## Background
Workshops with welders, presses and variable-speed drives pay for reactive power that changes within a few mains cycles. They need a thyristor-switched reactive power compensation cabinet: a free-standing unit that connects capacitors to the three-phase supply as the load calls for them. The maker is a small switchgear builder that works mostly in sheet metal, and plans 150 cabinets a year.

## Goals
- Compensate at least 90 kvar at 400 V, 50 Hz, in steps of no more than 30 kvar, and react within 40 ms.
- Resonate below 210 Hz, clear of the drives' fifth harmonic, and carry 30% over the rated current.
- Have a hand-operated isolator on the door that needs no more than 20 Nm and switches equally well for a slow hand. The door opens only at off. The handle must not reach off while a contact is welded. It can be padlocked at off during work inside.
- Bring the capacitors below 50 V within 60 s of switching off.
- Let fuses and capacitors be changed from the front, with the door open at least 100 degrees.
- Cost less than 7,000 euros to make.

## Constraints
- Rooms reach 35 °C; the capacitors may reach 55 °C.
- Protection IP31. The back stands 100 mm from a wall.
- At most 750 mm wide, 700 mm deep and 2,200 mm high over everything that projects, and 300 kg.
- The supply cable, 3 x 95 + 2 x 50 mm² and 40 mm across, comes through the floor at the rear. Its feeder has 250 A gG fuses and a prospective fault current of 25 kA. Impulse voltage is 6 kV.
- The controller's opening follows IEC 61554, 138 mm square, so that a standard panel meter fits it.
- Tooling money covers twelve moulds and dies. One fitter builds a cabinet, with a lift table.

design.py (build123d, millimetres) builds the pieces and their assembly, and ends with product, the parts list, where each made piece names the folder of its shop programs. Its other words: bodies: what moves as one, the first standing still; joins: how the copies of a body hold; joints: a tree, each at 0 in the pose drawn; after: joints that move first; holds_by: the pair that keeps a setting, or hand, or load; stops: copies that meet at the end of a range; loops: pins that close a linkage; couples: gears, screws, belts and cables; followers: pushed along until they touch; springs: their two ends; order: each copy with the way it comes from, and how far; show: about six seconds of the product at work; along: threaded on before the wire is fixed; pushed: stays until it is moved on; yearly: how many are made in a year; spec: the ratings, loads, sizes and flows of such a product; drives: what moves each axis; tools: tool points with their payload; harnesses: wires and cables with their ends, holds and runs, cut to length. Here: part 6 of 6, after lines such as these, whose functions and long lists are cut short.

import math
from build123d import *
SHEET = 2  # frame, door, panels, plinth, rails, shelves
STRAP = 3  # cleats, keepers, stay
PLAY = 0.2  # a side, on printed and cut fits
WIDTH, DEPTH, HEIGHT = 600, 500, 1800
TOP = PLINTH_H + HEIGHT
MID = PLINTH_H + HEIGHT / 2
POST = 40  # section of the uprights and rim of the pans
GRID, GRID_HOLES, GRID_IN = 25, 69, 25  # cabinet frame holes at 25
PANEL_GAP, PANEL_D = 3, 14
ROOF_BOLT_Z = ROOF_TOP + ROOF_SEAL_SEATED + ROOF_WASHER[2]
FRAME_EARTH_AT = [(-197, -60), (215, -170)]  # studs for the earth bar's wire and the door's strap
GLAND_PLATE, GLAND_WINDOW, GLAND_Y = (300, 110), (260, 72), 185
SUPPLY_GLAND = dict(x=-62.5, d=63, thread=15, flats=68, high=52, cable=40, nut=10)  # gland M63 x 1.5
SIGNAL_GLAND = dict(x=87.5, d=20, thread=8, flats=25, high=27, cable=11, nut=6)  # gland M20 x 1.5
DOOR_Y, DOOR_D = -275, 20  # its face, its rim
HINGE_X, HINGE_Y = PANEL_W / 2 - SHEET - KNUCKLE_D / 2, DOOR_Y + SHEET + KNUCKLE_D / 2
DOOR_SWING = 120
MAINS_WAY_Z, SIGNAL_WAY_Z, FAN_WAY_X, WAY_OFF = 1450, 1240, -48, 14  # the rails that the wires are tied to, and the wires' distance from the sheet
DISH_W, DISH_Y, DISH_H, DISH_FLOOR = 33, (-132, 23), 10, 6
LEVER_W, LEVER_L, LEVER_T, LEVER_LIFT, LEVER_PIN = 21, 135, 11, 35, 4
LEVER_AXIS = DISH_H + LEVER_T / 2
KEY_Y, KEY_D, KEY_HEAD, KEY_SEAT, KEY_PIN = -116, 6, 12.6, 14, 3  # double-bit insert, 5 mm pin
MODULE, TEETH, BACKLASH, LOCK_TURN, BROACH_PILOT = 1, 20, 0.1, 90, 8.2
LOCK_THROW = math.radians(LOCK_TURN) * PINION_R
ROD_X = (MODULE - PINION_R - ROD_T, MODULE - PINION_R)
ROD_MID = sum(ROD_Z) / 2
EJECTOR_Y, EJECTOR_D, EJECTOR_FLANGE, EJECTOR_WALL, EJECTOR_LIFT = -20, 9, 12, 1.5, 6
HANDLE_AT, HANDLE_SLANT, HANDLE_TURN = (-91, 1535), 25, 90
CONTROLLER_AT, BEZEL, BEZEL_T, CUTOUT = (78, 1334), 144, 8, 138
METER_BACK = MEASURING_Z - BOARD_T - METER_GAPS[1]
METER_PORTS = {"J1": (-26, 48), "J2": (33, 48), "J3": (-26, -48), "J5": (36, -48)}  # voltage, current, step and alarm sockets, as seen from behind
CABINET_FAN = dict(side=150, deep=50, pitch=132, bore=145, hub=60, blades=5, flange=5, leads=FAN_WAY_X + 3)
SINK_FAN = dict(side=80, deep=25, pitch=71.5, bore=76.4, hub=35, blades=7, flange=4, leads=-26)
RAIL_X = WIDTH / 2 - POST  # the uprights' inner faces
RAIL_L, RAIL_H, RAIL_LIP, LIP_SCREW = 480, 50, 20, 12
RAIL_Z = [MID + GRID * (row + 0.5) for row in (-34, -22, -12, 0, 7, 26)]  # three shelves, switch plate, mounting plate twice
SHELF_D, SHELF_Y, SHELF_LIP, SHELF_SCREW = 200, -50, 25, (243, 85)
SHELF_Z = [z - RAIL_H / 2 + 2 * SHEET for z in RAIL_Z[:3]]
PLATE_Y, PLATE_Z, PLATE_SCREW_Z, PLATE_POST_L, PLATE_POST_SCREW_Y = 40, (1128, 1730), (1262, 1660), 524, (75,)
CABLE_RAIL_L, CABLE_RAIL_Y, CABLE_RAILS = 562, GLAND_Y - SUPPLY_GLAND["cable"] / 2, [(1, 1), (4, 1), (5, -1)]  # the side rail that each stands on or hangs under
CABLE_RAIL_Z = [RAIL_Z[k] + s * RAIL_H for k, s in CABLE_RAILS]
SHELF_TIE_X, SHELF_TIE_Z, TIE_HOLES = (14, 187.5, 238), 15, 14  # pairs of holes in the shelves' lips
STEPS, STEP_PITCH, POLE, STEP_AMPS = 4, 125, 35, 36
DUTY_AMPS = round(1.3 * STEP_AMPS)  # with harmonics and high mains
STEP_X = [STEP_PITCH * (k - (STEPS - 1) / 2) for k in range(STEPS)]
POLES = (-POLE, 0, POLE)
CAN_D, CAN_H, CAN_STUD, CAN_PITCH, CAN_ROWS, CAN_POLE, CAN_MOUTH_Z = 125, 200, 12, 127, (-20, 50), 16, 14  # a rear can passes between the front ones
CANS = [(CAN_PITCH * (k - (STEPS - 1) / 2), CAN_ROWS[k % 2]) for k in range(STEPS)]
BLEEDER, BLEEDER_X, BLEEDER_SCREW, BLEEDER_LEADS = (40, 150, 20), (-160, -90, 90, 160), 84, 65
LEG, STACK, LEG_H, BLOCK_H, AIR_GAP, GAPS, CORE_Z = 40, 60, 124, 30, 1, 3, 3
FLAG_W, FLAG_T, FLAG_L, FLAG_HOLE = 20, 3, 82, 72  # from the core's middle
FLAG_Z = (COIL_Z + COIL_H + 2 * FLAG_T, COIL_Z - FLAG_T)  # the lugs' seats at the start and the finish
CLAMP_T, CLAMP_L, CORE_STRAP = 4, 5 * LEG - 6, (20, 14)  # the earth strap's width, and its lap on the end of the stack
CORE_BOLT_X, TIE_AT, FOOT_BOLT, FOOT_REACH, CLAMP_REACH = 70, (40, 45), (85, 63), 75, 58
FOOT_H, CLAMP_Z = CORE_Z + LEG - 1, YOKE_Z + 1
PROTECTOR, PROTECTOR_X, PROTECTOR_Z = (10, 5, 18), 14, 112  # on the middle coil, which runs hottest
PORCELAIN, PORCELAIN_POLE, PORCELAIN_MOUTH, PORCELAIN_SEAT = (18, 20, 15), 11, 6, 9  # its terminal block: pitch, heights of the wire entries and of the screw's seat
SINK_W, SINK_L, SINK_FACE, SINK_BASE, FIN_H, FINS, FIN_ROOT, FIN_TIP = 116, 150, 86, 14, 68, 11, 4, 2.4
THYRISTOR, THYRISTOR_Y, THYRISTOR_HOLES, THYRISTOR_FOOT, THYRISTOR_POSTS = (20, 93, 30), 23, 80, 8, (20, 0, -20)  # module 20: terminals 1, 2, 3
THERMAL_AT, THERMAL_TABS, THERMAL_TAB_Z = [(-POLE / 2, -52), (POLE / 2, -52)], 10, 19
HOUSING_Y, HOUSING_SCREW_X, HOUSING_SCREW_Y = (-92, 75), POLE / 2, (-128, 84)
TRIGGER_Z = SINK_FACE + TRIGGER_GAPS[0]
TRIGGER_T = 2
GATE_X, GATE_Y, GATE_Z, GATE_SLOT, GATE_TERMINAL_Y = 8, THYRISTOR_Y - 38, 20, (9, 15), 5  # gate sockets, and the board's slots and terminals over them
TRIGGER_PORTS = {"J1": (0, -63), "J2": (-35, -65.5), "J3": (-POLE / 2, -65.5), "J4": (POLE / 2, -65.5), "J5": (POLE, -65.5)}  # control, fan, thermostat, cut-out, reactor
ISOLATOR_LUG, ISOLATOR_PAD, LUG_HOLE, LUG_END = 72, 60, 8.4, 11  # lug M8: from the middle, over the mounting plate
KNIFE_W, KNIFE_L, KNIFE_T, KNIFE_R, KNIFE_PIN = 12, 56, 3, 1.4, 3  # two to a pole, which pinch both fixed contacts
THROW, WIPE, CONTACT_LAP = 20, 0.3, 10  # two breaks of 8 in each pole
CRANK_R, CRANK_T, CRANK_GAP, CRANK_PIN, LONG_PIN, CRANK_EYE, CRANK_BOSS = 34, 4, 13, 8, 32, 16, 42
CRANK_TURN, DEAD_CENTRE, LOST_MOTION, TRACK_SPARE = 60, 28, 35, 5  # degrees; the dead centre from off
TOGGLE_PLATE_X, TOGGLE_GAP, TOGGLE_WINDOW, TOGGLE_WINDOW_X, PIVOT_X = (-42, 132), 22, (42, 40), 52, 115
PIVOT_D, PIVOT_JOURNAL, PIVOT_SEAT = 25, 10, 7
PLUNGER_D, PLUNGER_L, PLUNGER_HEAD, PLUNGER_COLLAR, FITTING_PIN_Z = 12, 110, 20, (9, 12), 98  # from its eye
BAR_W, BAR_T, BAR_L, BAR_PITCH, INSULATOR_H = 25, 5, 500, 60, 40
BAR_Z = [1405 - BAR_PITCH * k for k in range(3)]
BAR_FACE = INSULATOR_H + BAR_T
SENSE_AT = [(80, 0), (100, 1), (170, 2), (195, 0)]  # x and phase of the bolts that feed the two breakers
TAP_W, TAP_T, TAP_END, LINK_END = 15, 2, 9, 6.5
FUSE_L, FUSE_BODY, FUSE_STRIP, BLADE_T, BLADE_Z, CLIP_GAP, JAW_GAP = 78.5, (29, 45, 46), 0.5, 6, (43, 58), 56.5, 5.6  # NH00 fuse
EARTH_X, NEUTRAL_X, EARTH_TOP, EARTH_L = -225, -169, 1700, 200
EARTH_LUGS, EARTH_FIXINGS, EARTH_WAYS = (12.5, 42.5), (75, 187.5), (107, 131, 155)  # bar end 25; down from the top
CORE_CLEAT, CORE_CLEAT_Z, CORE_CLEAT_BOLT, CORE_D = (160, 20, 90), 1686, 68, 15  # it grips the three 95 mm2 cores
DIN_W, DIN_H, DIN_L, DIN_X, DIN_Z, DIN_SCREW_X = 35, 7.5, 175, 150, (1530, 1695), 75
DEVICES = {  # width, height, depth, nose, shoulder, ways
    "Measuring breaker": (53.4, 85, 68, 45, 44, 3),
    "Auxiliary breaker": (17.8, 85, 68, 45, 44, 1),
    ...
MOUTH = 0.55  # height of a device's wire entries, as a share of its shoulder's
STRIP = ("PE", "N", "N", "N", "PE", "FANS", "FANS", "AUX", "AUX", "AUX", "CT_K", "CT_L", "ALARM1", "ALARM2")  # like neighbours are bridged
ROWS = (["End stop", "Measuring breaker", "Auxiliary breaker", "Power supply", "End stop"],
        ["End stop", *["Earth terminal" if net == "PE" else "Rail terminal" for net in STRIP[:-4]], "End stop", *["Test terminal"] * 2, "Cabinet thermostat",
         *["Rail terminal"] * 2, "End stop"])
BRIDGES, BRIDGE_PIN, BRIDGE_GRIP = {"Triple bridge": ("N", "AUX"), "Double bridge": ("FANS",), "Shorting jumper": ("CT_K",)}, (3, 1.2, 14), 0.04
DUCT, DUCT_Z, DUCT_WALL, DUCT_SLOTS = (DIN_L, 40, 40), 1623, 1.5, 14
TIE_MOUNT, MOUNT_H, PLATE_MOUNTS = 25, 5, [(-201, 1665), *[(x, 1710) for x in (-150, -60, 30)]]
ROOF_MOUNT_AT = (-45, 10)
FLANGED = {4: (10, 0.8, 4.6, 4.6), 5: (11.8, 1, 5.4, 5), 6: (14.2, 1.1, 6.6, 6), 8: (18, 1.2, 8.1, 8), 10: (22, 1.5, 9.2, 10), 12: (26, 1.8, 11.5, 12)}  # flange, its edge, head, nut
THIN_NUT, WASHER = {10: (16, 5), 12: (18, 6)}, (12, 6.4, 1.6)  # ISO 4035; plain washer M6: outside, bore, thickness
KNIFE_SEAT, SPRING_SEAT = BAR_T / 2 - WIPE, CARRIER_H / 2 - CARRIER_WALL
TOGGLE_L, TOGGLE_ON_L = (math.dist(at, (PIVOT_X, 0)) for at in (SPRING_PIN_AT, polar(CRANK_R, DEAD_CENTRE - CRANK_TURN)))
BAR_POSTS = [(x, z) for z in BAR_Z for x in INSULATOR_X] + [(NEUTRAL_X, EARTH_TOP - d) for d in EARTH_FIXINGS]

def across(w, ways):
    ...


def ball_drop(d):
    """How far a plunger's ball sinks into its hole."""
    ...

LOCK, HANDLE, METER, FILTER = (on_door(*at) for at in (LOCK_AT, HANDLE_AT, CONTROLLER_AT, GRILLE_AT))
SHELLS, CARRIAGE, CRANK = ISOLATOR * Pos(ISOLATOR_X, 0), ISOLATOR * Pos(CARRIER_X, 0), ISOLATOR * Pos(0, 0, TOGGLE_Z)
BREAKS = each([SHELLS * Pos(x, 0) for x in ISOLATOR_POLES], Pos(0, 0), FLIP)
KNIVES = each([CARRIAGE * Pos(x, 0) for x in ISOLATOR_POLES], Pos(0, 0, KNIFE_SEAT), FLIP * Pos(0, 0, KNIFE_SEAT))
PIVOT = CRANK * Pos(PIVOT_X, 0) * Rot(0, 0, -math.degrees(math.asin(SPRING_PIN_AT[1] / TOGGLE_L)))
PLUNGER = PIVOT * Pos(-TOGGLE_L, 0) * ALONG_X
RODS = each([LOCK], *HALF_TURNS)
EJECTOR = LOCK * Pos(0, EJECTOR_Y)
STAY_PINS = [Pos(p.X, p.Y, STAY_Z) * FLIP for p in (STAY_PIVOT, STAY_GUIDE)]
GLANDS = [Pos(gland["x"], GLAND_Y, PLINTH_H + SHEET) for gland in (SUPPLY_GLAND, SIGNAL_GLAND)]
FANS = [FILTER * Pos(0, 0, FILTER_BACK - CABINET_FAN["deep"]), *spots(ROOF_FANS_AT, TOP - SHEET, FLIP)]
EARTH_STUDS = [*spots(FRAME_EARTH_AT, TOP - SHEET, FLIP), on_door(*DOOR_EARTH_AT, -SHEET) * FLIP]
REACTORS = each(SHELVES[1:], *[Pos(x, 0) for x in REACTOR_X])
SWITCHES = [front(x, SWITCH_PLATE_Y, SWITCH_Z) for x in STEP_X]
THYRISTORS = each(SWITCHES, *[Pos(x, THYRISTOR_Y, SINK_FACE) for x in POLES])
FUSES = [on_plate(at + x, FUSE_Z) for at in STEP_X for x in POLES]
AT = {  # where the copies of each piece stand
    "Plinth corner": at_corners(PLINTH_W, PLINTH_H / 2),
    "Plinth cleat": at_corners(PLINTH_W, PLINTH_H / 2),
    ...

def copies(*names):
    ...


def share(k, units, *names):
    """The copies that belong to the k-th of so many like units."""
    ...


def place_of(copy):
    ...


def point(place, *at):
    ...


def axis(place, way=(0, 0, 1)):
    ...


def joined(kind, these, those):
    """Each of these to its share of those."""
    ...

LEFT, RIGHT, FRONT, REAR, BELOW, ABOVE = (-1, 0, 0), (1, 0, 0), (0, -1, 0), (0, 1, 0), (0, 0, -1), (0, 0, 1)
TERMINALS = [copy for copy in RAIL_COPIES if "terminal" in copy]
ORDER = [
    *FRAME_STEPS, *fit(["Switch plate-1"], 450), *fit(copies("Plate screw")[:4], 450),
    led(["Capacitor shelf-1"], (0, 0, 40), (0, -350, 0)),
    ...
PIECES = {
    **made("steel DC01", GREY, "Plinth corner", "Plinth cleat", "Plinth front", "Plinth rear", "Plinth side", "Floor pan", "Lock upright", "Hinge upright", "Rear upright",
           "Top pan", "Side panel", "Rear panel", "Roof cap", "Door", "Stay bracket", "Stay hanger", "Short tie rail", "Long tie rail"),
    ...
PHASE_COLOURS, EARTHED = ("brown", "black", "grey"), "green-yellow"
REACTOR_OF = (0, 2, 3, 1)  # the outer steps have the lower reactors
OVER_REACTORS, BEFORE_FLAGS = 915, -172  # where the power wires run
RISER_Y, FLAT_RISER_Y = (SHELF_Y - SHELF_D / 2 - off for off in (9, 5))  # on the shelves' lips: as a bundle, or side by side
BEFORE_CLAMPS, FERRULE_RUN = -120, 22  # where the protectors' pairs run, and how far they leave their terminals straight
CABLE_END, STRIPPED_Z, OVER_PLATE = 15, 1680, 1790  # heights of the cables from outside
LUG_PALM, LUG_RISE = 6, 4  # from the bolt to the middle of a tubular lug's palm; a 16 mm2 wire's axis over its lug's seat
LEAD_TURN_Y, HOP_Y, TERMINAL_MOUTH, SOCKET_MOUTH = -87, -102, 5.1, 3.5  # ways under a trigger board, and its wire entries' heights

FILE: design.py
POST_Y = POST - DEPTH / 2 - 6  # trunks on the hinge upright


def end(copy, by, at, out, row=None, **more):
    """A wire end, in its piece's own coordinates."""
    place = place_of(copy)
    return {"on": copy, "by": by, "at": point(place, *at), "out": axis(place, out), **({"row": axis(place, row)} if row else {}), **more}


def lug(copy, d, at, out):
    return end(copy, f"ring M{d}", at, out, ABOVE)


def clamp(copy, way, s):
    """A ferrule in one way of a rail device, from above (s = 1) or below (s = -1)."""
    w, h, _, _, shoulder, ways = DEVICES[copy.rpartition("-")[0]]
    return end(copy, "ferrule", (across(w, ways)[way], s * h / 2, MOUTH * shoulder), (0, s, 0))


def ahead(wire_end, by):
    return [round(a + by * b, 3) for a, b in zip(wire_end["at"], wire_end["out"])]


def plug_pair(by, at, out, row, feeding, fed, **more):
    """The two halves of an inline plug pair, where a sub-assembly's harness parts from the one that feeds it."""
    return [{"by": by, "at": list(at), "out": [s * v for v in out], "row": list(row), "mates": f"{other}.plug", **more} for s, other in ((1, fed), (-1, feeding))]


def tie(copy, at, along):
    return {"tie": copy, "at": list(at), "along": list(along)}


def mounted(copy, bundle, along):
    return tie(copy, point(place_of(copy), 0, 0, MOUNT_H + bundle / 2), along)


def on_rail(copy, slot, bundle, along):
    """A tie through the slot that lies so many pitches from the rail's middle."""
    return tie(copy, point(place_of(copy), slot * GRID, -bundle / 2, WAY_OFF), along)


def dressed(*via, **more):
    return {"via": via, "dressed": True, **more}


def door_loop(length, z):
    """Hangs along the hinge from a tie on the upright, and turns onto the door at the height z."""
    return {"via": ["post", length, (RAIL_X - 15, POST_Y - 9, z + 45), (RAIL_X - 30, DOOR_Y + 30, z - 10), "door 1"], "cover": "grey spiral"}


def harness(name, after, ends, runs, wires, holds=None):
    return {"name": name, "after": after, "ends": ends, "holds": holds or {}, "runs": runs, "wires": wires}


def single(name, after, start, finish, way, net, wire, amps=0, **more):
    return harness(name, after, {"a": start, "b": finish}, [dressed("a", *way, "b", **more)], [[net, "a.1", "b.1", wire, amps]])


def shelf_tie(level, x, y=RISER_Y):
    return tie(copies("Capacitor shelf", "Reactor shelf")[level], (x, y, SHELF_Z[level] - SHELF_TIE_Z), BELOW)


def flag_lugs(k, which):
    return [lug(flag, 6, (0, -FLAG_HOLE, FLAG_Z[which]), FRONT) for flag in share(REACTOR_OF[k], STEPS, ("Coil flag", "Finish flag")[which])]


def step_wire(phase):
    return f"16 mm2 {PHASE_COLOURS[phase]} silicone", DUTY_AMPS


def protector_end(k, s):
    """The entries on one side of the terminal block on a step's reactor."""
    return end(f"Protector terminal-{REACTOR_OF[k] + 1}", "ferrule", (s * PORCELAIN[0] / 2, 0, PORCELAIN_MOUTH), (s, 0, 0), REAR, pitch=PORCELAIN_POLE)


def protector_wires(start, finish):
    return [[net, f"{start}.{n}", f"{finish}.{n}", f"0.5 mm2 {colour} silicone 600 V", 0.02] for n, net, colour in ((1, "COOL", "white"), (2, "VCC", "red"))]


def protector_leads(k):
    """Round the edge of the reactor's clamp."""
    n, x, y = REACTOR_OF[k], PORCELAIN[0] / 2 + FERRULE_RUN, -CLAMP_REACH - 10
    ends = {"protector": end(f"Thermal protector-{n + 1}", "lead", (0, 0, PROTECTOR[2]), ABOVE, RIGHT, pitch=4), "block": protector_end(k, 1)}
    way = [ahead(ends["protector"], 14), *[point(REACTORS[n], x, y, CLAMP_Z + z) for z in (-10, CLAMP_T + PORCELAIN_MOUTH)], ahead(ends["block"], FERRULE_RUN)]
    return harness(f"Reactor {n + 1} protector", f"@reactor {n + 1}", ends, [dressed("protector", *way, "block")], protector_wires(*ends))


def reactor_feed(k):
    """From the modules, over the upper reactors, to the starts of the step's coils; beside them, the pair from the trigger board to the reactor's protector."""
    outputs = [lug(copy, 5, (0, THYRISTOR_POSTS[2], TAP_T), FRONT) for copy in share(k, STEPS, "Module link")]
    flags, nets, after = flag_lugs(k, 0), [f"S{k + 1}L{p + 1}" for p in range(3)], "Link screw-1"
    down = lambda output: (output["at"][0], output["at"][1] - LUG_RISE, OVER_REACTORS)
    before = lambda flag, z=None: (flag["at"][0], BEFORE_FLAGS, z or flag["at"][2] + LUG_RISE)
    board, terminal = f"Trigger board-{k + 1}", protector_end(k, -1)
    pair, (turn, _, level) = {"board": {"board": board, "ref": "J5", "out": BELOW, "after": board}, "block": terminal}, ahead(terminal, FERRULE_RUN)
    off_board = [point(SWITCHES[k], TRIGGER_PORTS["J5"][0], LEAD_TURN_Y, TRIGGER_Z + TRIGGER_T + TERMINAL_MOUTH + out) for out in (0, 25)]
    to_block = lambda z: [(turn, BEFORE_CLAMPS, z), (turn, BEFORE_CLAMPS, level), ahead(terminal, FERRULE_RUN), "block"]
    if REACTOR_OF[k] > 1:
        return [*[single(f"Step {k + 1} feed L{p + 1}", after, outputs[p], flags[p], [down(outputs[p]), before(flags[p], OVER_REACTORS), before(flags[p])], nets[p], *step_wire(p))
                  for p in range(3)],
                harness(f"Step {k + 1} protector", after, pair, [dressed("board", *off_board, *to_block(off_board[0][2]))], protector_wires(*pair))]
    x, under = math.copysign(SHELF_TIE_X[2], STEP_X[k]), SHELF_Z[2] - SHELF_LIP - 15
    holds = {"gather": {"at": [x, -100, OVER_REACTORS], "along": list(FRONT)}, "shelf": shelf_tie(2, x)}
    runs = [dressed("gather", (x, RISER_Y, OVER_REACTORS), "shelf", cover="ties")]
    for p, (output, flag) in enumerate(zip(outputs, flags)):
        runs += [dressed(f"module {p + 1}", down(output), (x, -70, OVER_REACTORS), "gather"),
                 dressed("shelf", (x, RISER_Y, under - abs(x - flag["at"][0]) / 6), before(flag), f"coil {p + 1}")]
    runs += [dressed("board", *off_board, (x, -80, OVER_REACTORS + 6), "gather"), dressed("shelf", (x, RISER_Y, under), (x, BEFORE_CLAMPS, under), *to_block(under))]
    ends = {f"{name} {p + 1}": lugs[p] for name, lugs in (("module", outputs), ("coil", flags)) for p in range(3)}
    wires = [[nets[p], f"module {p + 1}.1", f"coil {p + 1}.1", *step_wire(p)] for p in range(3)]
    return [harness(f"Step {k + 1} feed", after, ends | pair, runs, wires + protector_wires(*pair), holds)]


def capacitor_feed(k):
    """From the finishes of the coils, down the shelves' lips, to the capacitor."""
    flags, level = flag_lugs(k, 1), 1 + REACTOR_OF[k] // 2
    x, y = math.copysign(SHELF_TIE_X[2 - level], STEP_X[k]), (FLAT_RISER_Y, RISER_Y)[level - 1]
    holds = {f"shelf {n}": shelf_tie(n, x, y) for n in range(level, 0, -1)}
    ends, runs = {}, [dressed(*holds, cover="ties")] * (level - 1)
    for p, flag in enumerate(flags):
        can = end(f"Capacitor terminal-{k + 1}", "ferrule", ((p - 1) * CAN_POLE, -10, CAN_MOUTH_Z), FRONT)
        (flag_x, _, flag_z), (can_x, _, can_z) = flag["at"], can["at"]
        ends |= {f"coil {p + 1}": flag, f"can {p + 1}": can}
        runs += [dressed(f"coil {p + 1}", (flag_x, BEFORE_FLAGS, flag_z + LUG_RISE), (x, y, SHELF_Z[level] + 8 + abs(x - flag_x) / 6), f"shelf {level}"),
                 dressed("shelf 1", (x, y, can_z + 45 - abs(x - can_x) / 4), (can_x, y, can_z), f"can {p + 1}")]
    return harness(f"Step {k + 1} capacitor", "Link screw-1", ends, runs,
                   [[f"C{k + 1}L{p + 1}", f"coil {p + 1}.1", f"can {p + 1}.1", *step_wire(p)] for p in range(3)], holds)


def bleeder_leads(k):
    """Short-circuit-proof leads, down into the rear clamps of the capacitor."""
    ends = {"bleeder": end(f"Bleeder-{k + 1}", "lead", (0, BLEEDER_LEADS, BLEEDER[2]), ABOVE, LEFT, pitch=4),
            "can": end(f"Capacitor terminal-{k + 1}", "ferrule", (0, 10, CAN_MOUTH_Z), REAR, RIGHT, pitch=CAN_POLE)}
    x, y, z = CANS[k][0], SHELF_Y + SHELF_D / 2 + 10, ends["can"]["at"][2]
    drop = ahead(ends["bleeder"], 25)
    return harness(f"Step {k + 1} bleeder", "Link screw-1", ends, [dressed("bleeder", drop, (x, y, drop[2] - 8), (x, y, z), "can")],
                   [[f"C{k + 1}L{p}", f"bleeder.{p}", f"can.{p}", "1.5 mm2 white silicone 1000 V", 0.04] for p in (1, 2, 3)])


def switch_leads(k):
    """Pairs from the gates, thermal switches and fan to the terminals of the trigger board."""
    board, entry = f"Trigger board-{k + 1}", TRIGGER_Z + TRIGGER_T + TERMINAL_MOUTH

    def pair(name, unit, ref, way, nets, colours, amps):
        return harness(f"Switch {k + 1} {name}", f"Thermal cut-out-{k + 1}", {"unit": unit, "board": {"board": board, "ref": ref, "out": BELOW, "after": board}},
                       [dressed("unit", *[point(SWITCHES[k], *p) for p in way], "board")],
                       [[net, f"unit.{n + 1}", f"board.{n + 1}", f"0.5 mm2 {colour}", amps] for n, (net, colour) in enumerate(zip(nets, colours))])

    leads = []
    for p, module in enumerate(share(k, STEPS, "Thyristor case")):
        for m, s in ((10 * p + 11, -1), (10 * p + 12, 1)):
            leads.append(pair(f"gate {m}", end(module, "spade 2.8", (s * GATE_X, GATE_Y - THYRISTOR_Y, GATE_Z), ABOVE, REAR, pitch=4.5), f"J{m}",
                              [(POLES[p] + s * GATE_X, GATE_Y, entry)], (f"G{m}", f"K{m}")[::-s], ("yellow silicone 600 V", "red silicone 600 V")[::-s], 0.1))
    for name, (x, y), ref, nets in zip(("Fan thermal switch", "Thermal cut-out"), THERMAL_AT, ("J3", "J4"), (("FAN", "VCC"), ("READY", "COOL"))):
        leads.append(pair(name.lower(), end(f"{name}-{k + 1}", "flag", (0, -3, THERMAL_TAB_Z), FRONT, RIGHT, pitch=THERMAL_TABS), ref,
                          [(x, LEAD_TURN_Y, SINK_FACE + THERMAL_TAB_Z), (x, LEAD_TURN_Y, entry)], nets, ("white silicone", "red silicone"), 0.1))
    fan = fan_end(f"Sink fan frame-{k + 1}", SINK_FAN, "lead", 2)
    way = [(SINK_FAN["leads"], HOUSING_Y[0] - SINK_FAN["deep"] / 4, entry - 30), (SINK_FAN["leads"], LEAD_TURN_Y, entry - 15), (TRIGGER_PORTS["J2"][0], LEAD_TURN_Y, entry)]
    return leads + [pair("fan", fan, "J2", way, ("GND", "FAN"), ("black", "red"), 0.1)]


def bar_leads():
    """Short-circuit-proof wires from the busbars to the breakers, in front of the bars that they cross."""
    leads = []
    for k, (x, phase) in enumerate(SENSE_AT):
        pole = clamp("Measuring breaker-1", k, -1) if k < 3 else clamp("Auxiliary breaker-1", 0, -1)
        face, z = PLATE_Y - BAR_FACE - 2, BAR_Z[phase]
        way = [(x, face, z + 20), *([(x, face - 16, z + 38), (x, face - 16, BAR_Z[0] + 25)] if phase else []), ahead(pole, 16)]
        leads.append(single(f"Bar lead {k + 1}", "Shield standoff-1", lug(f"Busbar L{phase + 1}-1", 5, (x, 0, BAR_T), REAR), pole, way, f"BUS{phase + 1}",
                            "2.5 mm2 black silicone 1000 V", 1))
    return leads


def through_slot(wire_end, slot, deeper=0, lane=None, toward=1):
    """From a clamp through a slot of the duct, and on into a lane (off the plate, above the duct's middle)."""
    x, y, s = DIN_X + across(DUCT_SLOTS * GRID / 2, DUCT_SLOTS)[slot], wire_end["at"][1] + deeper, wire_end["out"][2]
    way = [ahead(wire_end, 9), (x, y, DUCT_Z - s * (DUCT[1] / 2 + 3))]
    if lane:
        way.append((x, y, DUCT_Z + lane[1]))
    if lane and lane[0]:
        way.append((x + 18 * toward, PLATE_Y - lane[0], DUCT_Z + lane[1]))
    return way


def strip_links():
    """The 230 V wires between the terminal strip and the devices beside it."""
    rows = [  # terminal and its slot, device and its slot, lane, colour
        (7, 6, clamp("Auxiliary breaker-1", 0, 1), 6, None, "red"), (8, 7, clamp("Power supply-1", 0, 1), 7, None, "red"),
        (3, 4, clamp("Power supply-1", 1, 1), 8, (19, -2), "blue"),
        (9, 7, clamp("Cabinet thermostat-1", 0, -1), 9, (None, 6), "red"), (6, 5, clamp("Cabinet thermostat-1", 1, -1), 11, (34, 6), "red")]
    links = []
    for n, slot, device, device_slot, lane, colour in rows:
        terminal = clamp(TERMINALS[n], 0, -1)
        way = through_slot(terminal, slot, -2 if lane else 2, lane) + through_slot(device, device_slot, 0, lane, -1)[::-1]
        links.append(single(f"Strip link {n + 1}", "Shield standoff-1", terminal, device, way, STRIP[n], f"1.5 mm2 {colour}", 1))
    return links


def strip_feed():
    """Earth and neutral from their bars, over the plate, to the top of the terminal strip."""
    holds = {f"mount {k + 1}": mounted(copy, 6, RIGHT if k else ABOVE) for k, copy in enumerate(copies("Plate tie mount"))}
    (x, y, _), z = holds["mount 1"]["at"], EARTH_TOP - EARTH_WAYS[1]
    ends, runs = {}, [dressed("mount 1", (x, y, PLATE_MOUNTS[1][1]), "mount 2", "mount 3", "mount 4")]
    for k, (bar, s) in enumerate((("Earth bar-1", 1), ("Neutral bar-1", -1))):
        start, finish = lug(bar, 6, (0, -EARTH_WAYS[1], BAR_T), (s, 0, 0)), clamp(TERMINALS[k], 0, 1)
        turn, over = ahead(start, 24)[0], ahead(finish, 22 + 5 * k)
        ends |= {f"{STRIP[k]} bar": start, f"{STRIP[k]} terminal": finish}
        runs += [dressed(f"{STRIP[k]} bar", (turn, start["at"][1] - 2, z), (turn, y, z), (x, y, z + 35), "mount 1"),
                 dressed("mount 4", (PLATE_MOUNTS[-1][0] + 20, y, PLATE_MOUNTS[-1][1]), (over[0] - 25, y - 3, over[2]), over, f"{STRIP[k]} terminal")]
    return harness("Strip feed", "Shield standoff-1", ends, runs,
                   [["PE", "PE bar.1", "PE terminal.1", f"2.5 mm2 {EARTHED}"], ["N", "N bar.1", "N terminal.1", "2.5 mm2 blue", 1]], holds)


def fan_end(frame, fan, by, pitch):
    return end(frame, by, (fan["leads"], fan["side"] / 2, fan["deep"] / 4), REAR, RIGHT, pitch=pitch)


def fan_wires(pins, finish):
    """Live, neutral and earth, from these pins."""
    cores = (("FANS", "red", 0.2), ("N", "blue", 0.2), ("PE", EARTHED, 0))
    return [[net, pin, f"{finish}.{k + 1}", f"1.5 mm2 {colour} flex", amps] for k, (pin, (net, colour, amps)) in enumerate(zip(pins, cores))]


def roof_fan_leads():
    """Both fans hang on the same three terminals, by twin ferrules."""
    ends = {f"terminal {n + 1}": clamp(TERMINALS[n], 0, 1) for n in (5, 3, 4)}
    fans = {f"fan {k}": fan_end(f"Cabinet fan frame-{k + 1}", CABINET_FAN, "ferrule", 4.5) for k in (1, 2)}
    gather, y, (near, _, z), far = ahead(ends["terminal 5"], 45), ROOF_MOUNT_AT[1], fans["fan 1"]["at"], fans["fan 2"]["at"][0]
    holds = {"gather": {"at": gather, "along": BELOW}, "fork": {"at": [near, y, z - 45], "along": BELOW}, "mount": mounted("Roof tie mount-1", 7, RIGHT)}
    runs = [dressed("fan 1", (near, y, z), "fork", cover="sleeve"), dressed("fan 2", (far, y, z), "mount", (near - 30, y, z), (near, y, z - 30), "fork", cover="sleeve"),
            dressed("fork", (near, y, z - 60), ahead(ends["terminal 5"], 65), "gather", cover="sleeve"),
            *[dressed("gather", ahead(ends["terminal 5"], 35), ahead(wire_end, 12), name) for name, wire_end in ends.items()]]
    return harness("Roof fans", "Link screw-1", ends | fans, runs, [wire for fan in fans for wire in fan_wires([f"{name}.1" for name in ends], fan)], holds)


def over_controller(port, z):
    """From the door's back round the controller's edge into one of its plugs."""
    x, plug_z = CONTROLLER_AT[0] - METER_PORTS[port][0], CONTROLLER_AT[1] + METER_PORTS[port][1]
    return [(x, DOOR_Y + SHEET + WAY_OFF, z), (x, DOOR_Y - METER_BACK + 35, z), (x, DOOR_Y - METER_BACK + 35, plug_z)]


def door_mains():
    """Measuring voltages, transformer current and the door fan: out of the duct, along the side rail, round the hinge."""
    x, z = RAIL_X - SHEET - 6, RAIL_Z[5]
    taps = {  # clamp, slot, depth in it, lane
        **{f"pole {k + 1}": (clamp("Measuring breaker-1", k, 1), slot, 0, (7 + 4 * k, -6)) for k, slot in enumerate((2, 4, 5))},
        **{f"terminal {n + 1}": (clamp(TERMINALS[n], 0, -1), slot, deeper, lane) for n, slot, deeper, lane in (
            (0, 2, 0, (7, 6)), (1, 3, 2, (7, 2)), (2, 3, -2, (7, -2)), (5, 5, 2, (11, 6)), (10, 8, -2, (11, -2)), (11, 8, 2, (11, 2)))}}
    holds = {"rail 1": tie("Side rail-6", (x, -2 * GRID, z), FRONT), "rail 2": tie("Side rail-6", (x, -6 * GRID, z), FRONT),
             "post": tie("Hinge upright-1", (RAIL_X - 7, POST_Y, MID + 24 * GRID), BELOW),
             "door 1": on_rail("Short tie rail-1", 2.5, 13, LEFT), "fork": {"at": on_rail("Short tie rail-1", 0.5, 13, LEFT)["at"], "along": LEFT},
             "door 2": on_rail("Short tie rail-1", -1.5, 11, LEFT), "door 3": on_rail("Long tie rail-1", -16, 7, BELOW)}
    ties = {f"rail {k + 1}": on_rail("Long tie rail-1", 8 * (k - 1), 7, BELOW) for k in range(4)}
    socket, plug = plug_pair("pluggable 5.08 3", point(AT["Long tie rail"][0], -12 * GRID, -9, WAY_OFF), ABOVE, REAR, "Door mains", "Door fan", body="door")
    ends = {**{name: tap[0] for name, tap in taps.items()}, "volts": {"board": "Measuring board-1", "ref": "J1", "out": REAR},
            "amps": {"board": "Measuring board-1", "ref": "J2", "out": REAR}, "plug": socket}
    (down, back, low), high, fan = ties["rail 4"]["at"], holds["door 2"]["at"][2], fan_end("Cabinet fan frame-1", CABINET_FAN, "ferrule", 4.5)
    runs = [*[dressed(name, *through_slot(*tap), (x, PLATE_Y - tap[3][0], DUCT_Z + tap[3][1]), (x, -35, z), "rail 1") for name, tap in taps.items()],
            dressed("rail 1", "rail 2", (x, POST_Y, z), "post", cover="ties"), door_loop(260, high), dressed("door 1", "fork"),
            dressed("fork", *over_controller("J1", high), "volts"), dressed("fork", "door 2"), dressed("door 2", *over_controller("J2", high), "amps"),
            dressed("door 2", (down, back, high), "door 3", ahead(socket, 35), "plug", cover="sleeve")]
    wires = [*[[f"L{k + 1}", f"pole {k + 1}.1", f"volts.{k + 1}", f"1.5 mm2 {colour} flex", 0.1] for k, colour in enumerate(PHASE_COLOURS)],
             ["N", "terminal 3.1", "volts.4", "1.5 mm2 blue flex", 0.1],
             ["CT_K", "terminal 11.1", "amps.2", "2.5 mm2 white flex", 5], ["CT_L", "terminal 12.1", "amps.1", "2.5 mm2 violet flex", 5],
             *fan_wires([f"terminal {n}.1" for n in (6, 2, 1)], "plug")]
    lead = dressed("plug", ahead(plug, 45), *ties, (down, back, low - 18), ahead(fan, 25), "fan", cover="sleeve")
    return [harness("Door mains", "Stay screw-1", ends, runs, wires, holds),
            harness("Door fan", "Stay screw-1", {"plug": plug, "fan": fan}, [lead], fan_wires([f"plug.{n}" for n in (1, 2, 3)], "fan"), ties)]


SIGNAL_X = RAIL_X + SHEET + 3
UNDER_RAIL = [z - RAIL_H / 2 - 3 for z in RAIL_Z]
BUS_PLUGS = plug_pair("Micro-Fit 2x3", (SIGNAL_X, -4.5 * GRID, UNDER_RAIL[3] - 5), FRONT, RIGHT, "Step control", "Switch bus")


def signal_tie(rail, row):
    return tie(copies("Shelf rail", "Side rail")[2 * rail + 1], (SIGNAL_X, -row * GRID, UNDER_RAIL[rail]), FRONT)


def step_control():
    """24 V, the alarm contact and the steps' signals: down the inside of the hinge upright, apart from the mains, to the door and the switch plate's plug."""
    x, alarms = SIGNAL_X, {net: clamp(TERMINALS[STRIP.index(net)], 0, -1) for net in STRIP[-2:]}
    ends = {**{f"supply {k - 1}": clamp("Power supply-1", k, 1) for k in range(2, 6)}, **alarms, "plug": BUS_PLUGS[0],
            **{name: {"board": "Measuring board-1", "ref": ref, "out": REAR} for name, ref in (("controller", "J3"), ("relay", "J5"))}}
    gather = [x - 30, *ahead(ends["supply 1"], 18)[1:]]
    holds = {"gather": {"at": gather, "along": RIGHT}, "rail 1": signal_tie(5, 3), "rail 2": signal_tie(5, 7), "rail 3": signal_tie(3, 7),
             **{f"post {k + 1}": tie("Hinge upright-1", (x, POST_Y, MID + row * GRID), BELOW) for k, row in enumerate((22, 14, 9, 3))},
             "post": tie("Hinge upright-1", (RAIL_X - 4, POST_Y, MID + 15 * GRID), BELOW), "door 1": on_rail("Short tie rail-2", 2.5, 7, LEFT),
             "door 2": on_rail("Short tie rail-2", 0.5, 7, LEFT)}
    bend, edge, high = holds["post"]["at"][2] + 20, POST_Y + 12, holds["door 2"]["at"][2]
    inner = [(RAIL_X - 5, edge, bend + 20), (RAIL_X - 4, POST_Y, bend)]  # round the edge of the upright's leg
    runs = [*[dressed(f"supply {k}", ahead(ends[f"supply {k}"], 18), "gather") for k in range(1, 5)],
            dressed("gather", (x, *gather[1:]), (x, -2 * GRID, UNDER_RAIL[5]), "rail 1", "rail 2", (x, POST_Y, UNDER_RAIL[5]), "post 1", (x, POST_Y, bend + 60),
                    (x, edge, bend + 40), *inner, "post", cover="ties"),
            *[dressed(net, ahead(terminal, 16), (x - 22, *ahead(terminal, 16)[1:]), (x - 22, gather[1], gather[2] + 8), (x, gather[1] - 12, gather[2] + 8),
                      (x, -2 * GRID, UNDER_RAIL[5]), "rail 1") for net, terminal in alarms.items()],
            door_loop(240, high), dressed("door 1", "door 2", *over_controller("J3", high), "controller"), dressed("door 2", *over_controller("J5", high), "relay"),
            dressed("post", *inner[::-1], (x + 3, edge, bend + 20), (x, POST_Y, bend), "post 2", "post 3", "post 4", (x, POST_Y, UNDER_RAIL[3]), "rail 3",
                    ahead(ends["plug"], 28), "plug", cover="ties")]
    wires = [["+24V", "supply 1.1", "controller.6", "0.5 mm2 red flex", 0.1], ["GND", "supply 3.1", "controller.5", "0.5 mm2 black flex", 0.1],
             ["+24V", "supply 2.1", "plug.6", "0.5 mm2 red flex", 0.5], ["GND", "supply 4.1", "plug.5", "0.5 mm2 black flex", 0.5],
             *[[f"STEP{k}", f"controller.{k}", f"plug.{k}", "0.5 mm2 white flex", 0.02] for k in range(1, STEPS + 1)],
             *[[net, f"relay.{k + 1}", f"{net}.1", "0.5 mm2 orange flex", 1] for k, net in enumerate(alarms)]]
    return harness("Step control", "Stay screw-1", ends, runs, wires, holds)


def switch_bus():
    """The switch plate's own harness: 24 V from board to board, and to each its signal."""
    hop = [point(switch, 0, HOP_Y, TRIGGER_Z + TRIGGER_T + SOCKET_MOUTH) for switch in SWITCHES]
    ends = {f"trigger {k + 1}": {"board": board, "ref": "J1", "out": BELOW, "keyed": "each plug reaches only its own board"} for k, board in enumerate(copies("Trigger board"))}
    holds = {"rail": signal_tie(3, 2), "branch 2": {"at": [*hop[1][:2], hop[1][2] + 10], "along": BELOW},
             **{f"branch {k + 1}": {"at": [hop[k][0] + 20, *hop[k][1:]], "along": LEFT} for k in (2, 3)}}
    runs = [dressed("plug", ahead(BUS_PLUGS[1], 32), "rail", (SIGNAL_X, hop[-1][1], UNDER_RAIL[3]), (SIGNAL_X - 15, *hop[-1][1:]), "branch 4", "branch 3", hop[1], "branch 2",
                    cover="ties"),
            dressed("branch 4", hop[3], "trigger 4"), dressed("branch 3", hop[2], "trigger 3"), dressed("branch 2", "trigger 2"),
            dressed("branch 2", hop[1], hop[0], "trigger 1", cover="ties")]
    wires = []
    for k in range(1, STEPS + 1):
        plus, minus = (f"trigger {k + 1}.1", f"trigger {k + 1}.2") if k < STEPS else ("plug.6", "plug.5")
        wires += [["+24V", plus, f"trigger {k}.5", "0.5 mm2 red flex", 0.125 * k], ["GND", minus, f"trigger {k}.4", "0.5 mm2 black flex", 0.125 * k],
                  [f"STEP{k}>STEP", f"plug.{k}", f"trigger {k}.3", "0.5 mm2 white flex", 0.02]]
    return harness("Switch bus", "Stay screw-1", ends | {"plug": BUS_PLUGS[1]}, runs, wires, holds)


def earth_wires():
    bar = lug("Earth bar-1", 6, (0, -EARTH_WAYS[0], BAR_T), RIGHT)
    frame, top, door = (lug(stud, 6, (0, 0, 1), out) for stud, out in zip(copies("Earth stud"), (FRONT, REAR, REAR)))
    x, y = FRAME_EARTH_AT[0][0], bar["at"][1] - 4
    sag = [point(EARTH_STUDS[1], 0, 30, 40), point(EARTH_STUDS[2], -7, 40, 70), point(EARTH_STUDS[2], -3, 70, 35)]
    return [single("Frame earth", "Link screw-1", bar, frame, [(x + 3, y, bar["at"][2]), (x, y, TOP - SHEET - 5)], "PE", f"16 mm2 {EARTHED}"),
            single("Door earth", "Stay screw-1", top, door, [325, *sag], "PE", f"6 mm2 {EARTHED} flex", dressed=False)]

def incoming(name, gland, kind, cores):
    """A cable from outside: through its gland, up the cable rails, and as single cores over the mounting plate. The earth core is the slackest."""
    x, y, heights = gland["x"], CABLE_RAIL_Y + gland["cable"] / 2, (CABLE_END, *CABLE_RAIL_Z, STRIPPED_Z)
    holds = {f"rail {k + 1}": tie(f"Cable rail-{k + 1}", (x, y, z), ABOVE) for k, z in enumerate(CABLE_RAIL_Z)}
    ends = {"outside": {"by": "open", "at": [x, GLAND_Y, CABLE_END], "out": ABOVE}, "strip": {"by": "strip", "at": [x, y, STRIPPED_Z], "along": ABOVE}}
    runs, wires = [["outside", *[item for low, high, stop in zip(heights, heights[1:], [*holds, "strip"]) for item in (high - low + 0.5, stop)]]], []
    for k, (net, wire, amps, finish, lift) in enumerate(cores):
        ends[net], z, down = finish, OVER_PLATE + GRID * (net == "PE"), (finish["at"][0], finish["at"][1] - lift)
        cleat = {f"cleat {k + 1}": {"by": "Cable cleat cap-1", "at": [*down, CORE_CLEAT_Z], "along": BELOW}} if net.startswith("MAINS") else {}
        holds |= cleat
        runs.append(dressed("strip", (x, y, z), (*down, z), *cleat, net))
        wires.append([net, f"strip.{k + 1}", f"{net}.1", wire, amps])
    cable = {"kind": kind, "d": gland["cable"], "from": "outside", "to": "strip",
             "cores": [[net, str(k + 1), str(k + 1), wire, amps] for k, (net, wire, amps, *_) in enumerate(cores)]}
    return {**harness(name, "Cable cleat-1", ends, runs, wires, holds), "cables": [cable]}


def outside_cables():
    tubular = lambda copy, d, y, z, mm2: {**lug(copy, d, (0, y + LUG_PALM, z), REAR), "mm2": mm2}
    phases = [(f"MAINS{p + 1}", f"95 mm2 {colour}", STEPS * STEP_AMPS, tubular(f"Fixed contact-{2 * p + 1}", 8, ISOLATOR_LUG, BAR_T / 2, 95), 7.5)
              for p, colour in enumerate(PHASE_COLOURS)]
    bars = [(net, f"50 mm2 {colour}", amps, tubular(bar, 10, -EARTH_LUGS[0], BAR_T, 50), 6)
            for net, colour, amps, bar in (("N", "blue", 1, "Neutral bar-1"), ("PE", EARTHED, 0, "Earth bar-1"))]
    signals = [(net, f"2.5 mm2 {colour}", amps, clamp(TERMINALS[STRIP.index(net)], 0, 1), 0)
               for net, colour, amps in zip(STRIP[-4:], ("white", "violet", "brown", "black"), (5, 5, 1, 1))]
    return [incoming("Supply cable", SUPPLY_GLAND, "5x95 power cable", phases + bars), incoming("Transformer and alarm cable", SIGNAL_GLAND, "4x2.5 cable", signals)]


HARNESSES = [
    *[lead for k in range(STEPS) for lead in (protector_leads(k), *reactor_feed(k), capacitor_feed(k), bleeder_leads(k), *switch_leads(k))],
    *bar_leads(), *strip_links(), strip_feed(), roof_fan_leads(), *door_mains(), step_control(), switch_bus(), *earth_wires(), *outside_cables()]

# ---------------------------------------------------------------- Motion and ratings
UPRIGHTS = copies("Lock upright", "Hinge upright", "Rear upright")
LEG_IRON = [copies("Reactor core"), *[copies("Leg block")[n::GAPS - 1] for n in range(GAPS - 1)], copies("Reactor yoke")]  # layer by layer
ROTORS = {"door fan": "Cabinet fan rotor-1", **{f"roof fan {k}": f"Cabinet fan rotor-{k + 1}" for k in (1, 2)}, **{f"sink fan {k + 1}": f"Sink fan rotor-{k + 1}" for k in range(STEPS)}}
BALLS = {  # the body that carries each, its copy, its plunger's thread, what it runs on
    "lock detent": ("door", "Lock detent ball-1", 12, "Lock rod-2"), "handle detent": ("door", "Switch detent ball-1", 10, "Handle coupler-1"),
    "shaft detent": ("switch shaft", "Switch detent ball-2", 10, "Toggle plate-2")}
KNIFE_BODIES = {f"knife {k + 1}": knife for k, knife in enumerate(copies("Contact knife"))}
UNLOCKED = {"key": LOCK_TURN, "lever": LEVER_LIFT, "lock": LOCK_TURN}

product = {
    "name": "Thyristor reactive power compensation cabinet, 100 kvar 400 V",
    "yearly": 150,
    "pieces": PIECES,
    "bodies": {
        "frame": ["Floor pan-1"],
        "door": [
            *copies("Door", "Door stile", "Door rail", "Door gasket", "Rail gasket", "Hinge knuckle", "Warning label", "Rating label", "Lock dish", "Lock case",
                    "Lock cover", "Lock screw", "Lock detent", "Lock detent nut", "Ejector spring", "Hinge pin", "Stay bracket", "Stay screw",
                    "Rod guide", "Guide stud", "Guide nut", "Handle base", "Interlock bridge", "Handle base screw", "Controller case", "Controller window", "Controller keypad",
                    "Controller insert", "Display board", "Display", "Run lamp", "Link header", "Link socket", "Link contacts", "Display standoff",
                    "Measuring board", "Back standoff", "Controller back", "Controller clamp", "Clamp edging",
                    "Controller screw", "Short tie rail", "Long tie rail"),
            *share(0, len(FANS), "Cabinet fan frame", "Cabinet fan guard", "Cabinet fan screw", "Cabinet fan nut"), *copies("Grille", "Filter housing", "Filter mat"),
            "Stay nut-1", "Earth stud-3", "Earth stud nut-3", "Switch detent-1", "Detent nut-1"],
        "stay": ["Door stay-1"],
        "lock spindle": [*copies("Lock spindle", "Lock pinion", "Lever pin"), "E-clip-2"],
        "lock lever": ["Lock lever-1"],
        "ejector": ["Lever ejector-1"],
        "key": [*copies("Key barrel", "Key pin", "Key O-ring"), "E-clip-1"],
        "upper rod": share(0, 2, "Lock rod", "Lock pin"),
        "lower rod": share(1, 2, "Lock rod", "Lock pin"),
        "handle": copies("Switch handle", "Handle insert", "Handle coupler", "Coupler screw"),
        "switch shaft": [*copies("Crank hub", "Switch shaft", "Cross pin", "Shaft set screw", "Padlock arm", "Arm pin"), "Switch detent-2", "Detent nut-2"],
        "crank": copies("Crank web", "Drive pin", "Crank pin"),
        "pivot": ["Toggle pivot-1"],
        "plunger": ["Toggle plunger-1", "Toggle spring-1"],
        "carrier": copies("Contact carrier", "Knife pin", "Contact spring", "Drive fork"),
        **{name: [knife] for name, knife in KNIFE_BODIES.items()},
        **{name: [rotor] for name, rotor in ROTORS.items()},
        **{name: [ball] for name, (_, ball, *_) in BALLS.items()},
    },
    "joins": [
        *joined("weld", UPRIGHTS, ["Floor pan-1"]),  # MIG, tight all round and ground flush under the gaskets
        *joined("weld", [*UPRIGHTS, *copies("Roof weld nut"), "Earth stud-1", "Earth stud-2", "Stay hanger-1"], ["Top pan-1"]),  # MIG likewise; projection and stud welds
        *joined("press", copies("Clinch nut"), [UPRIGHTS[k] for k in (2, 0, 1, 3, 3, 2)]),
        *joined("press", copies("Cleat nut"), ["Mounting plate-1"]), *joined("press", copies("Mat nut"), ["Floor pan-1"]),
        *joined("weld", copies("Plinth cleat"), copies("Plinth corner")),  # spot welds
        *joined("weld", copies("Panel spacer"), copies("Side panel", "Rear panel")),  # TIG tacks
        *joined("weld", [*copies("Door stile", "Door rail", "Hinge knuckle", "Guide stud"), "Earth stud-3", "Stay bracket-1"], ["Door-1"]),  # TIG stitches, stud welds
        ["Stay bracket-1", "Door rail-2", "weld"],  # TIG
        *joined("weld", copies("Short tie rail", "Long tie rail"), ["Door-1"]),  # spot welds
        *joined("weld", copies("Fan plate"), copies("Switch housing")),  # spot welds
        *joined("glue", copies("Door gasket", "Rail gasket"), copies("Door stile", "Door rail")),  # self-adhesive
        *[join for strips in (copies("Panel gasket"), copies("Side gasket", "Rear gasket")) for join in joined("glue", strips, copies("Side panel", "Rear panel"))],
        *joined("glue", copies("Warning label", "Rating label"), ["Door-1"]),
        *joined("glue", copies("Plate tie mount"), ["Mounting plate-1"]), ["Roof tie mount-1", "Top pan-1", "glue"],
        *joined("press", copies(*BRIDGES), [TERMINALS[STRIP.index(net)] for nets in BRIDGES.values() for net in nets]),  # sprung pins, which pull out again
        *joined("rests", copies("Hinge pin"), copies("Hinge knuckle")[::2]),  # each hangs by its head
        *joined("press", copies("Lock pin"), copies("Lock rod")),
        ["Lever pin-1", "Lock spindle-1", "press"], ["Key pin-1", "Key barrel-1", "press"], *joined("press", copies("Cross pin", "Arm pin"), ["Switch shaft-1"]),
        ["Handle insert-1", "Switch handle-1", "press"],  # knurled, and melted in
        *[[pin, web, "press"] for pin in copies("Drive pin", "Crank pin") for web in copies("Crank web")],
        *joined("press", copies("Knife pin"), ["Contact carrier-1"]),
        *joined("press", copies("Buffer pin"), ["Buffer bar-1"]), *joined("glue", copies("Buffer pad"), ["Buffer bar-1"]),
        *[[plate, cheek, "stake"] for k in range(len(BREAKS)) for plate in share(k, len(BREAKS), "Arc splitter") for cheek in share(k, len(BREAKS), "Chute cheek")],
        *joined("press", copies("Controller insert"), ["Controller case-1"]),  # knurled, and melted in
        *[[insulator, insert, "overmould"] for k, insulator in enumerate(copies("Insulator")) for insert in share(k, len(BAR_POSTS), "Insulator insert")],
        ["Controller window-1", "Controller case-1", "glue"], *joined("glue", copies("Clamp edging"), copies("Controller clamp")),
        *joined("solder", copies("Display", "Run lamp", "Link header"), ["Display board-1"]), ["Link contacts-1", "Measuring board-1", "solder"],
        ["Filter housing-1", "Door-1", "snap"], ["Grille-1", "Filter housing-1", "snap"],
        *joined("glue", copies("Reactor coil"), copies("Coil former")),  # wound on, and varnished
        *joined("glue", copies("Thermal protector"), copies("Reactor coil")[1::3]),  # taped on, and varnished with the coil
        *[join for name in ("Coil flag", "Finish flag") for join in joined("weld", copies(name), copies("Reactor coil"))],  # cold welds across the foil's ends
        *joined("glue", copies("Coil former"), copies("Reactor core")),  # epoxy, which also fills the formers' play
        *[join for n in range(GAPS) for iron in LEG_IRON[n:n + 2] for join in joined("glue", copies("Gap plate")[n::GAPS], iron)],
        *[join for k, stack in enumerate(("Reactor core", "Reactor yoke")) for join in joined("weld", copies("Core earth strap")[k::2], copies(stack))],  # TIG
        *joined("clamp", copies("End stop"), [rail for rail, row in zip(copies("DIN rail"), ROWS) for name in row if name == "End stop"]),
        *joined("clamp", copies("Fuse clip"), copies("Fuse element")),
    ],
    "joints": [
        {"name": "door", "type": "hinge", "on": "frame", "moves": "door", "at": [HINGE_X, HINGE_Y, MID], "axis": ABOVE, "range": [0, DOOR_SWING], "after": UNLOCKED,
         "holds_by": ["Lock pin-1", "Lock keeper-1"]},
        {"name": "stay", "type": "hinge", "on": "door", "moves": "stay", "at": point(AT["Door stay"][0]), "axis": ABOVE},
        {"name": "lock", "type": "hinge", "on": "door", "moves": "lock spindle", "at": point(LOCK), "axis": FRONT, "range": [0, LOCK_TURN],
         "after": {"key": LOCK_TURN, "lever": LEVER_LIFT}, "holds_by": ["Lock lever-1", "Lock dish-1"]},
        {"name": "lever", "type": "hinge", "on": "lock spindle", "moves": "lock lever", "at": point(LOCK, 0, 0, LEVER_AXIS), "axis": LEFT, "range": [0, LEVER_LIFT],
         "after": {"key": LOCK_TURN}, "holds_by": "hand"},
        {"name": "ejector", "type": "slide", "on": "door", "moves": "ejector", "at": point(EJECTOR), "axis": FRONT, "range": [0, EJECTOR_LIFT]},
        {"name": "key", "type": "hinge", "on": "lock lever", "moves": "key", "at": point(LOCK, 0, KEY_Y, KEY_SEAT), "axis": FRONT, "range": [0, LOCK_TURN],
         "holds_by": ["Key O-ring-1", "Lock lever-1"]},
        {"name": "upper rod", "type": "slide", "on": "door", "moves": "upper rod", "at": point(RODS[0], sum(ROD_X) / 2, 0, ROD_MID), "axis": BELOW, "range": [0, LOCK_THROW]},
        {"name": "lower rod", "type": "slide", "on": "door", "moves": "lower rod", "at": point(RODS[1], sum(ROD_X) / 2, 0, ROD_MID), "axis": ABOVE, "range": [0, LOCK_THROW]},
        *[{"name": name, "type": "hinge", "on": "door" if name == "door fan" else "frame", "moves": name, "at": point(place_of(rotor)),
           "axis": axis(place_of(rotor))} for name, rotor in ROTORS.items()],
        {"name": "handle", "type": "hinge", "on": "door", "moves": "handle", "at": point(HANDLE), "axis": REAR, "range": [0, HANDLE_TURN],
         "holds_by": ["Switch detent ball-1", "Handle coupler-1"]},
        {"name": "disconnector", "type": "hinge", "on": "frame", "moves": "switch shaft", "at": point(CRANK), "axis": REAR, "range": [0, HANDLE_TURN]},
        {"name": "crank", "type": "hinge", "on": "frame", "moves": "crank", "at": point(CRANK), "axis": REAR, "range": [0, CRANK_TURN]},
        {"name": "pivot", "type": "hinge", "on": "frame", "moves": "pivot", "at": point(PIVOT), "axis": REAR},
        {"name": "plunger", "type": "slide", "on": "pivot", "moves": "plunger", "at": point(PIVOT), "axis": axis(PLUNGER),
         "range": [TOGGLE_L - TOGGLE_ON_L, TOGGLE_L + CRANK_R - PIVOT_X]},
        {"name": "contacts", "type": "slide", "on": "frame", "moves": "carrier", "at": point(CARRIAGE), "axis": RIGHT, "range": [0, THROW]},
        *[{"name": name, "type": "slide", "on": "carrier", "moves": name, "at": point(place), "axis": axis(place), "range": [0, WIPE]} for name, place in zip(KNIFE_BODIES, KNIVES)],
        *[{"name": name, "type": "slide", "on": body, "moves": name, "at": point(place_of(ball)), "axis": axis(place_of(ball), BELOW), "range": [0, ball_drop(d) + PLAY]}
          for name, (body, ball, d, _) in BALLS.items()],
    ],
    "stops": [
        {"joint": "door", "at": DOOR_SWING, "between": ["Door stay-1", "Stay guide screw-1"]},
        {"joint": "lock", "at": LOCK_TURN, "between": ["Lock rod-1", "Lock case-1"]},
        {"joint": "lever", "at": LEVER_LIFT, "between": ["Lock lever-1", "Lock dish-1"]},
        {"joint": "ejector", "at": EJECTOR_LIFT, "between": ["Lever ejector-1", "Lock dish-1"]},
        *[{"joint": "key", "at": at, "between": ["Key barrel-1", "Lock lever-1"]} for at in (0, LOCK_TURN)],
        *[{"joint": "handle", "at": at, "between": ["Switch handle-1", "Handle base-1"]} for at in (0, HANDLE_TURN)],
        *[{"joint": joint, "at": at, "between": ["Drive fork-1", buffer]}  # the spring, past centre, holds the crank on the fork, and the fork on its pad
          for joint, on in (("crank", CRANK_TURN), ("contacts", THROW)) for at, buffer in zip((on, 0), copies("Buffer pad"))],
    ],
    "loops": [
        {"between": ["stay", "frame"], "type": "slot", "at": point(STAY_PINS[1], 0, 0, WASHER[2] + STRAP), "axis": ABOVE, "along": axis(AT["Door stay"][0], RIGHT)},
        {"between": ["plunger", "crank"], "at": point(PLUNGER), "axis": REAR},
    ],
    "followers": [
        {"joint": "ejector", "between": ["Lever ejector-1", "Lock lever-1"], "toward": 1},
        {"joint": "contacts", "between": ["Drive fork-1", "Drive pin-1"], "pushed": True},
        *[{"joint": name, "between": [ball, track], "toward": -1} for name, (_, ball, _, track) in BALLS.items()],
        *[{"joint": name, "between": [knife, contact], "toward": -1} for (name, knife), contact in zip(KNIFE_BODIES.items(), copies("Fixed contact"))],
    ],
    "springs": [
        {"copy": "Toggle spring-1", "from": ["plunger", point(PLUNGER, 0, 0, PLUNGER_COLLAR[1])], "to": ["pivot", point(PIVOT, -PIVOT_SEAT, 0, 0)]},
        {"copy": "Ejector spring-1", "from": ["door", point(EJECTOR)], "to": ["ejector", point(EJECTOR, 0, 0, DISH_H - EJECTOR_WALL)]},
        *[{"copy": spring, "from": [name, point(place, 0, 0, KNIFE_T)], "to": ["carrier", point(place, 0, 0, SPRING_SEAT - KNIFE_SEAT)]}
          for spring, name, place in zip(copies("Contact spring"), KNIFE_BODIES, KNIVES)],
    ],
    "couples": [
        *[{"follows": rod, "drive": "lock", "ratio": LOCK_THROW / LOCK_TURN, "between": [f"Lock rod-{k + 1}", "Lock pinion-1"]}
          for k, rod in enumerate(("upper rod", "lower rod"))],
        {"follows": "disconnector", "drive": "handle", "ratio": 1, "between": ["Cross pin-1", "Handle coupler-1"]},  # no gears but a dog coupling, which parts as the door opens
        {"follows": "crank", "drive": "disconnector", "ratio": CRANK_TURN / HANDLE_TURN, "between": ["Crank web-1", "Crank hub-1"]},
    ],
    "drives": [{"joint": name, "by": [rotor.replace("rotor", "frame"), rotor], "brake": False,
                **({"rated": 0.04, "peak": 0.05, "speed": 2700 * 6} if rotor.startswith("Cabinet") else {"rated": 0.003, "peak": 0.006, "speed": 3000 * 6})}
               for name, rotor in ROTORS.items()],
    # Supplies
    #   400 V three-phase, 144 A: the supply cable, 3 x 95 + 2 x 50 mm2, through its gland to disconnector, neutral bar and earth bar
    #   400 V measuring, 6 A: sense bolts of the busbars, bar leads of 2.5 mm2, measuring breaker
    #   230 V auxiliary, 4 A: L1, a bar lead, auxiliary breaker, terminal strip; back by the strip feed to the neutral bar
    #   24 V, 2.5 A: power supply, on the terminal strip by links of 1.5 mm2
    # Loads and inputs
    #   each step, 36 A and 47 A at most: taps, fuses, fuse links, thyristors, module links, 16 mm2 silicone to reactor and capacitor, 1.5 mm2 on to its bleeder
    #   door fan and two roof fans, 230 V 35 W each: cabinet thermostat and terminal strip; "Door mains" with "Door fan", and "Roof fans", 1.5 mm2
    #   controller: measuring voltages by "Door mains", 1.5 mm2; 24 V by "Step control", 0.5 mm2
    #   the outside current transformer, 5 A: its cable through the signal gland to the two test terminals, on by "Door mains", 2.5 mm2
    #   alarm contact, 24 V 1 A from outside: the controller's relay, by "Step control" to the last two terminals, and out by the same cable
    #   each trigger board: 24 V and its step's signal by "Step control" and "Switch bus"; gate pairs to its three modules, 0.5 mm2
    #   each sink fan, 24 V 0.1 A: from its trigger board, through the fan thermal switch
    #   each sink's thermal cut-out and each reactor's thermal protector, 24 V 17 mA: in series on the trigger board, where either blocks the step
    #   earth: 16 mm2 from the earth bar to the frame, 6 mm2 on to the door; panels by their bare screw seats, the roof by its spacers' bare ends; cores and yokes by their straps
    "harnesses": HARNESSES,
    "order": ORDER,
    "show": [
        {"move": {"handle": HANDLE_TURN}, "seconds": 1},
        {"move": {name: 1440 for name in ROTORS}, "seconds": 1.2, "steady": True},
        {"move": {"handle": 0}, "seconds": 1},
        *[{"move": {joint: to}, "seconds": 0.5} for joint, to in UNLOCKED.items()],
        {"move": {"door": DOOR_SWING}, "seconds": 2.5},
    ],
    "spec": {
        "size": [WIDTH + 2 * PANEL_D, None, ROOF_BOLT_Z + FLANGED[12][2]],
        "grams": 240000,
        "volts": 400, "amps": 144, "hz": 50, "bil_kv": 6,
        "ka": 25,  # conditional: only behind the feeder's gG fuses of 250 A, which also guard supply cable, disconnector and bars
        "watts_lost": 1300, "cooling": "AF", "ip": "IP31",  # some 290 m3/h through the door's and the floor's mat and two roof vents, which leave 14 K warmer
        "swap": {"pull": FRONT, "grip": "Fuse element-2", "release": "door", "live": False, "tools": True},  # the fuses, with an NH handle
        "work": [{"drive": "handle", "by": "hand", "out": "contacts", "travel": THROW, "newtons": 220}],  # six knives of 64 N climb their bevels, silver on silver
        "mates": [
            ["Door-1", "cutout 144", point(METER), FRONT], ["Controller case-1", "meter 144"], ["DIN rail-1", "DIN rail"], ["Measuring breaker-1", "DIN foot"],
            ["Fuse clip-3", "NH00 base", point(FUSES[1], 0, 0, BLADE_Z[0]), ABOVE], ["Fuse element-2", "NH00 fuse", point(FUSES[1], 0, 0, BLADE_Z[0]), ABOVE],
            ["Thyristor base-1", "module 20"], ["Heat sink-1", "sink 20", point(THYRISTORS[1]), FRONT],
            ["Gland plate-1", "gland hole M63", point(GLANDS[0]), BELOW], ["Gland plate-1", "gland hole M20", point(GLANDS[1]), BELOW], ["Earth bar-1", "bar end 25"],
        ],
    },
}
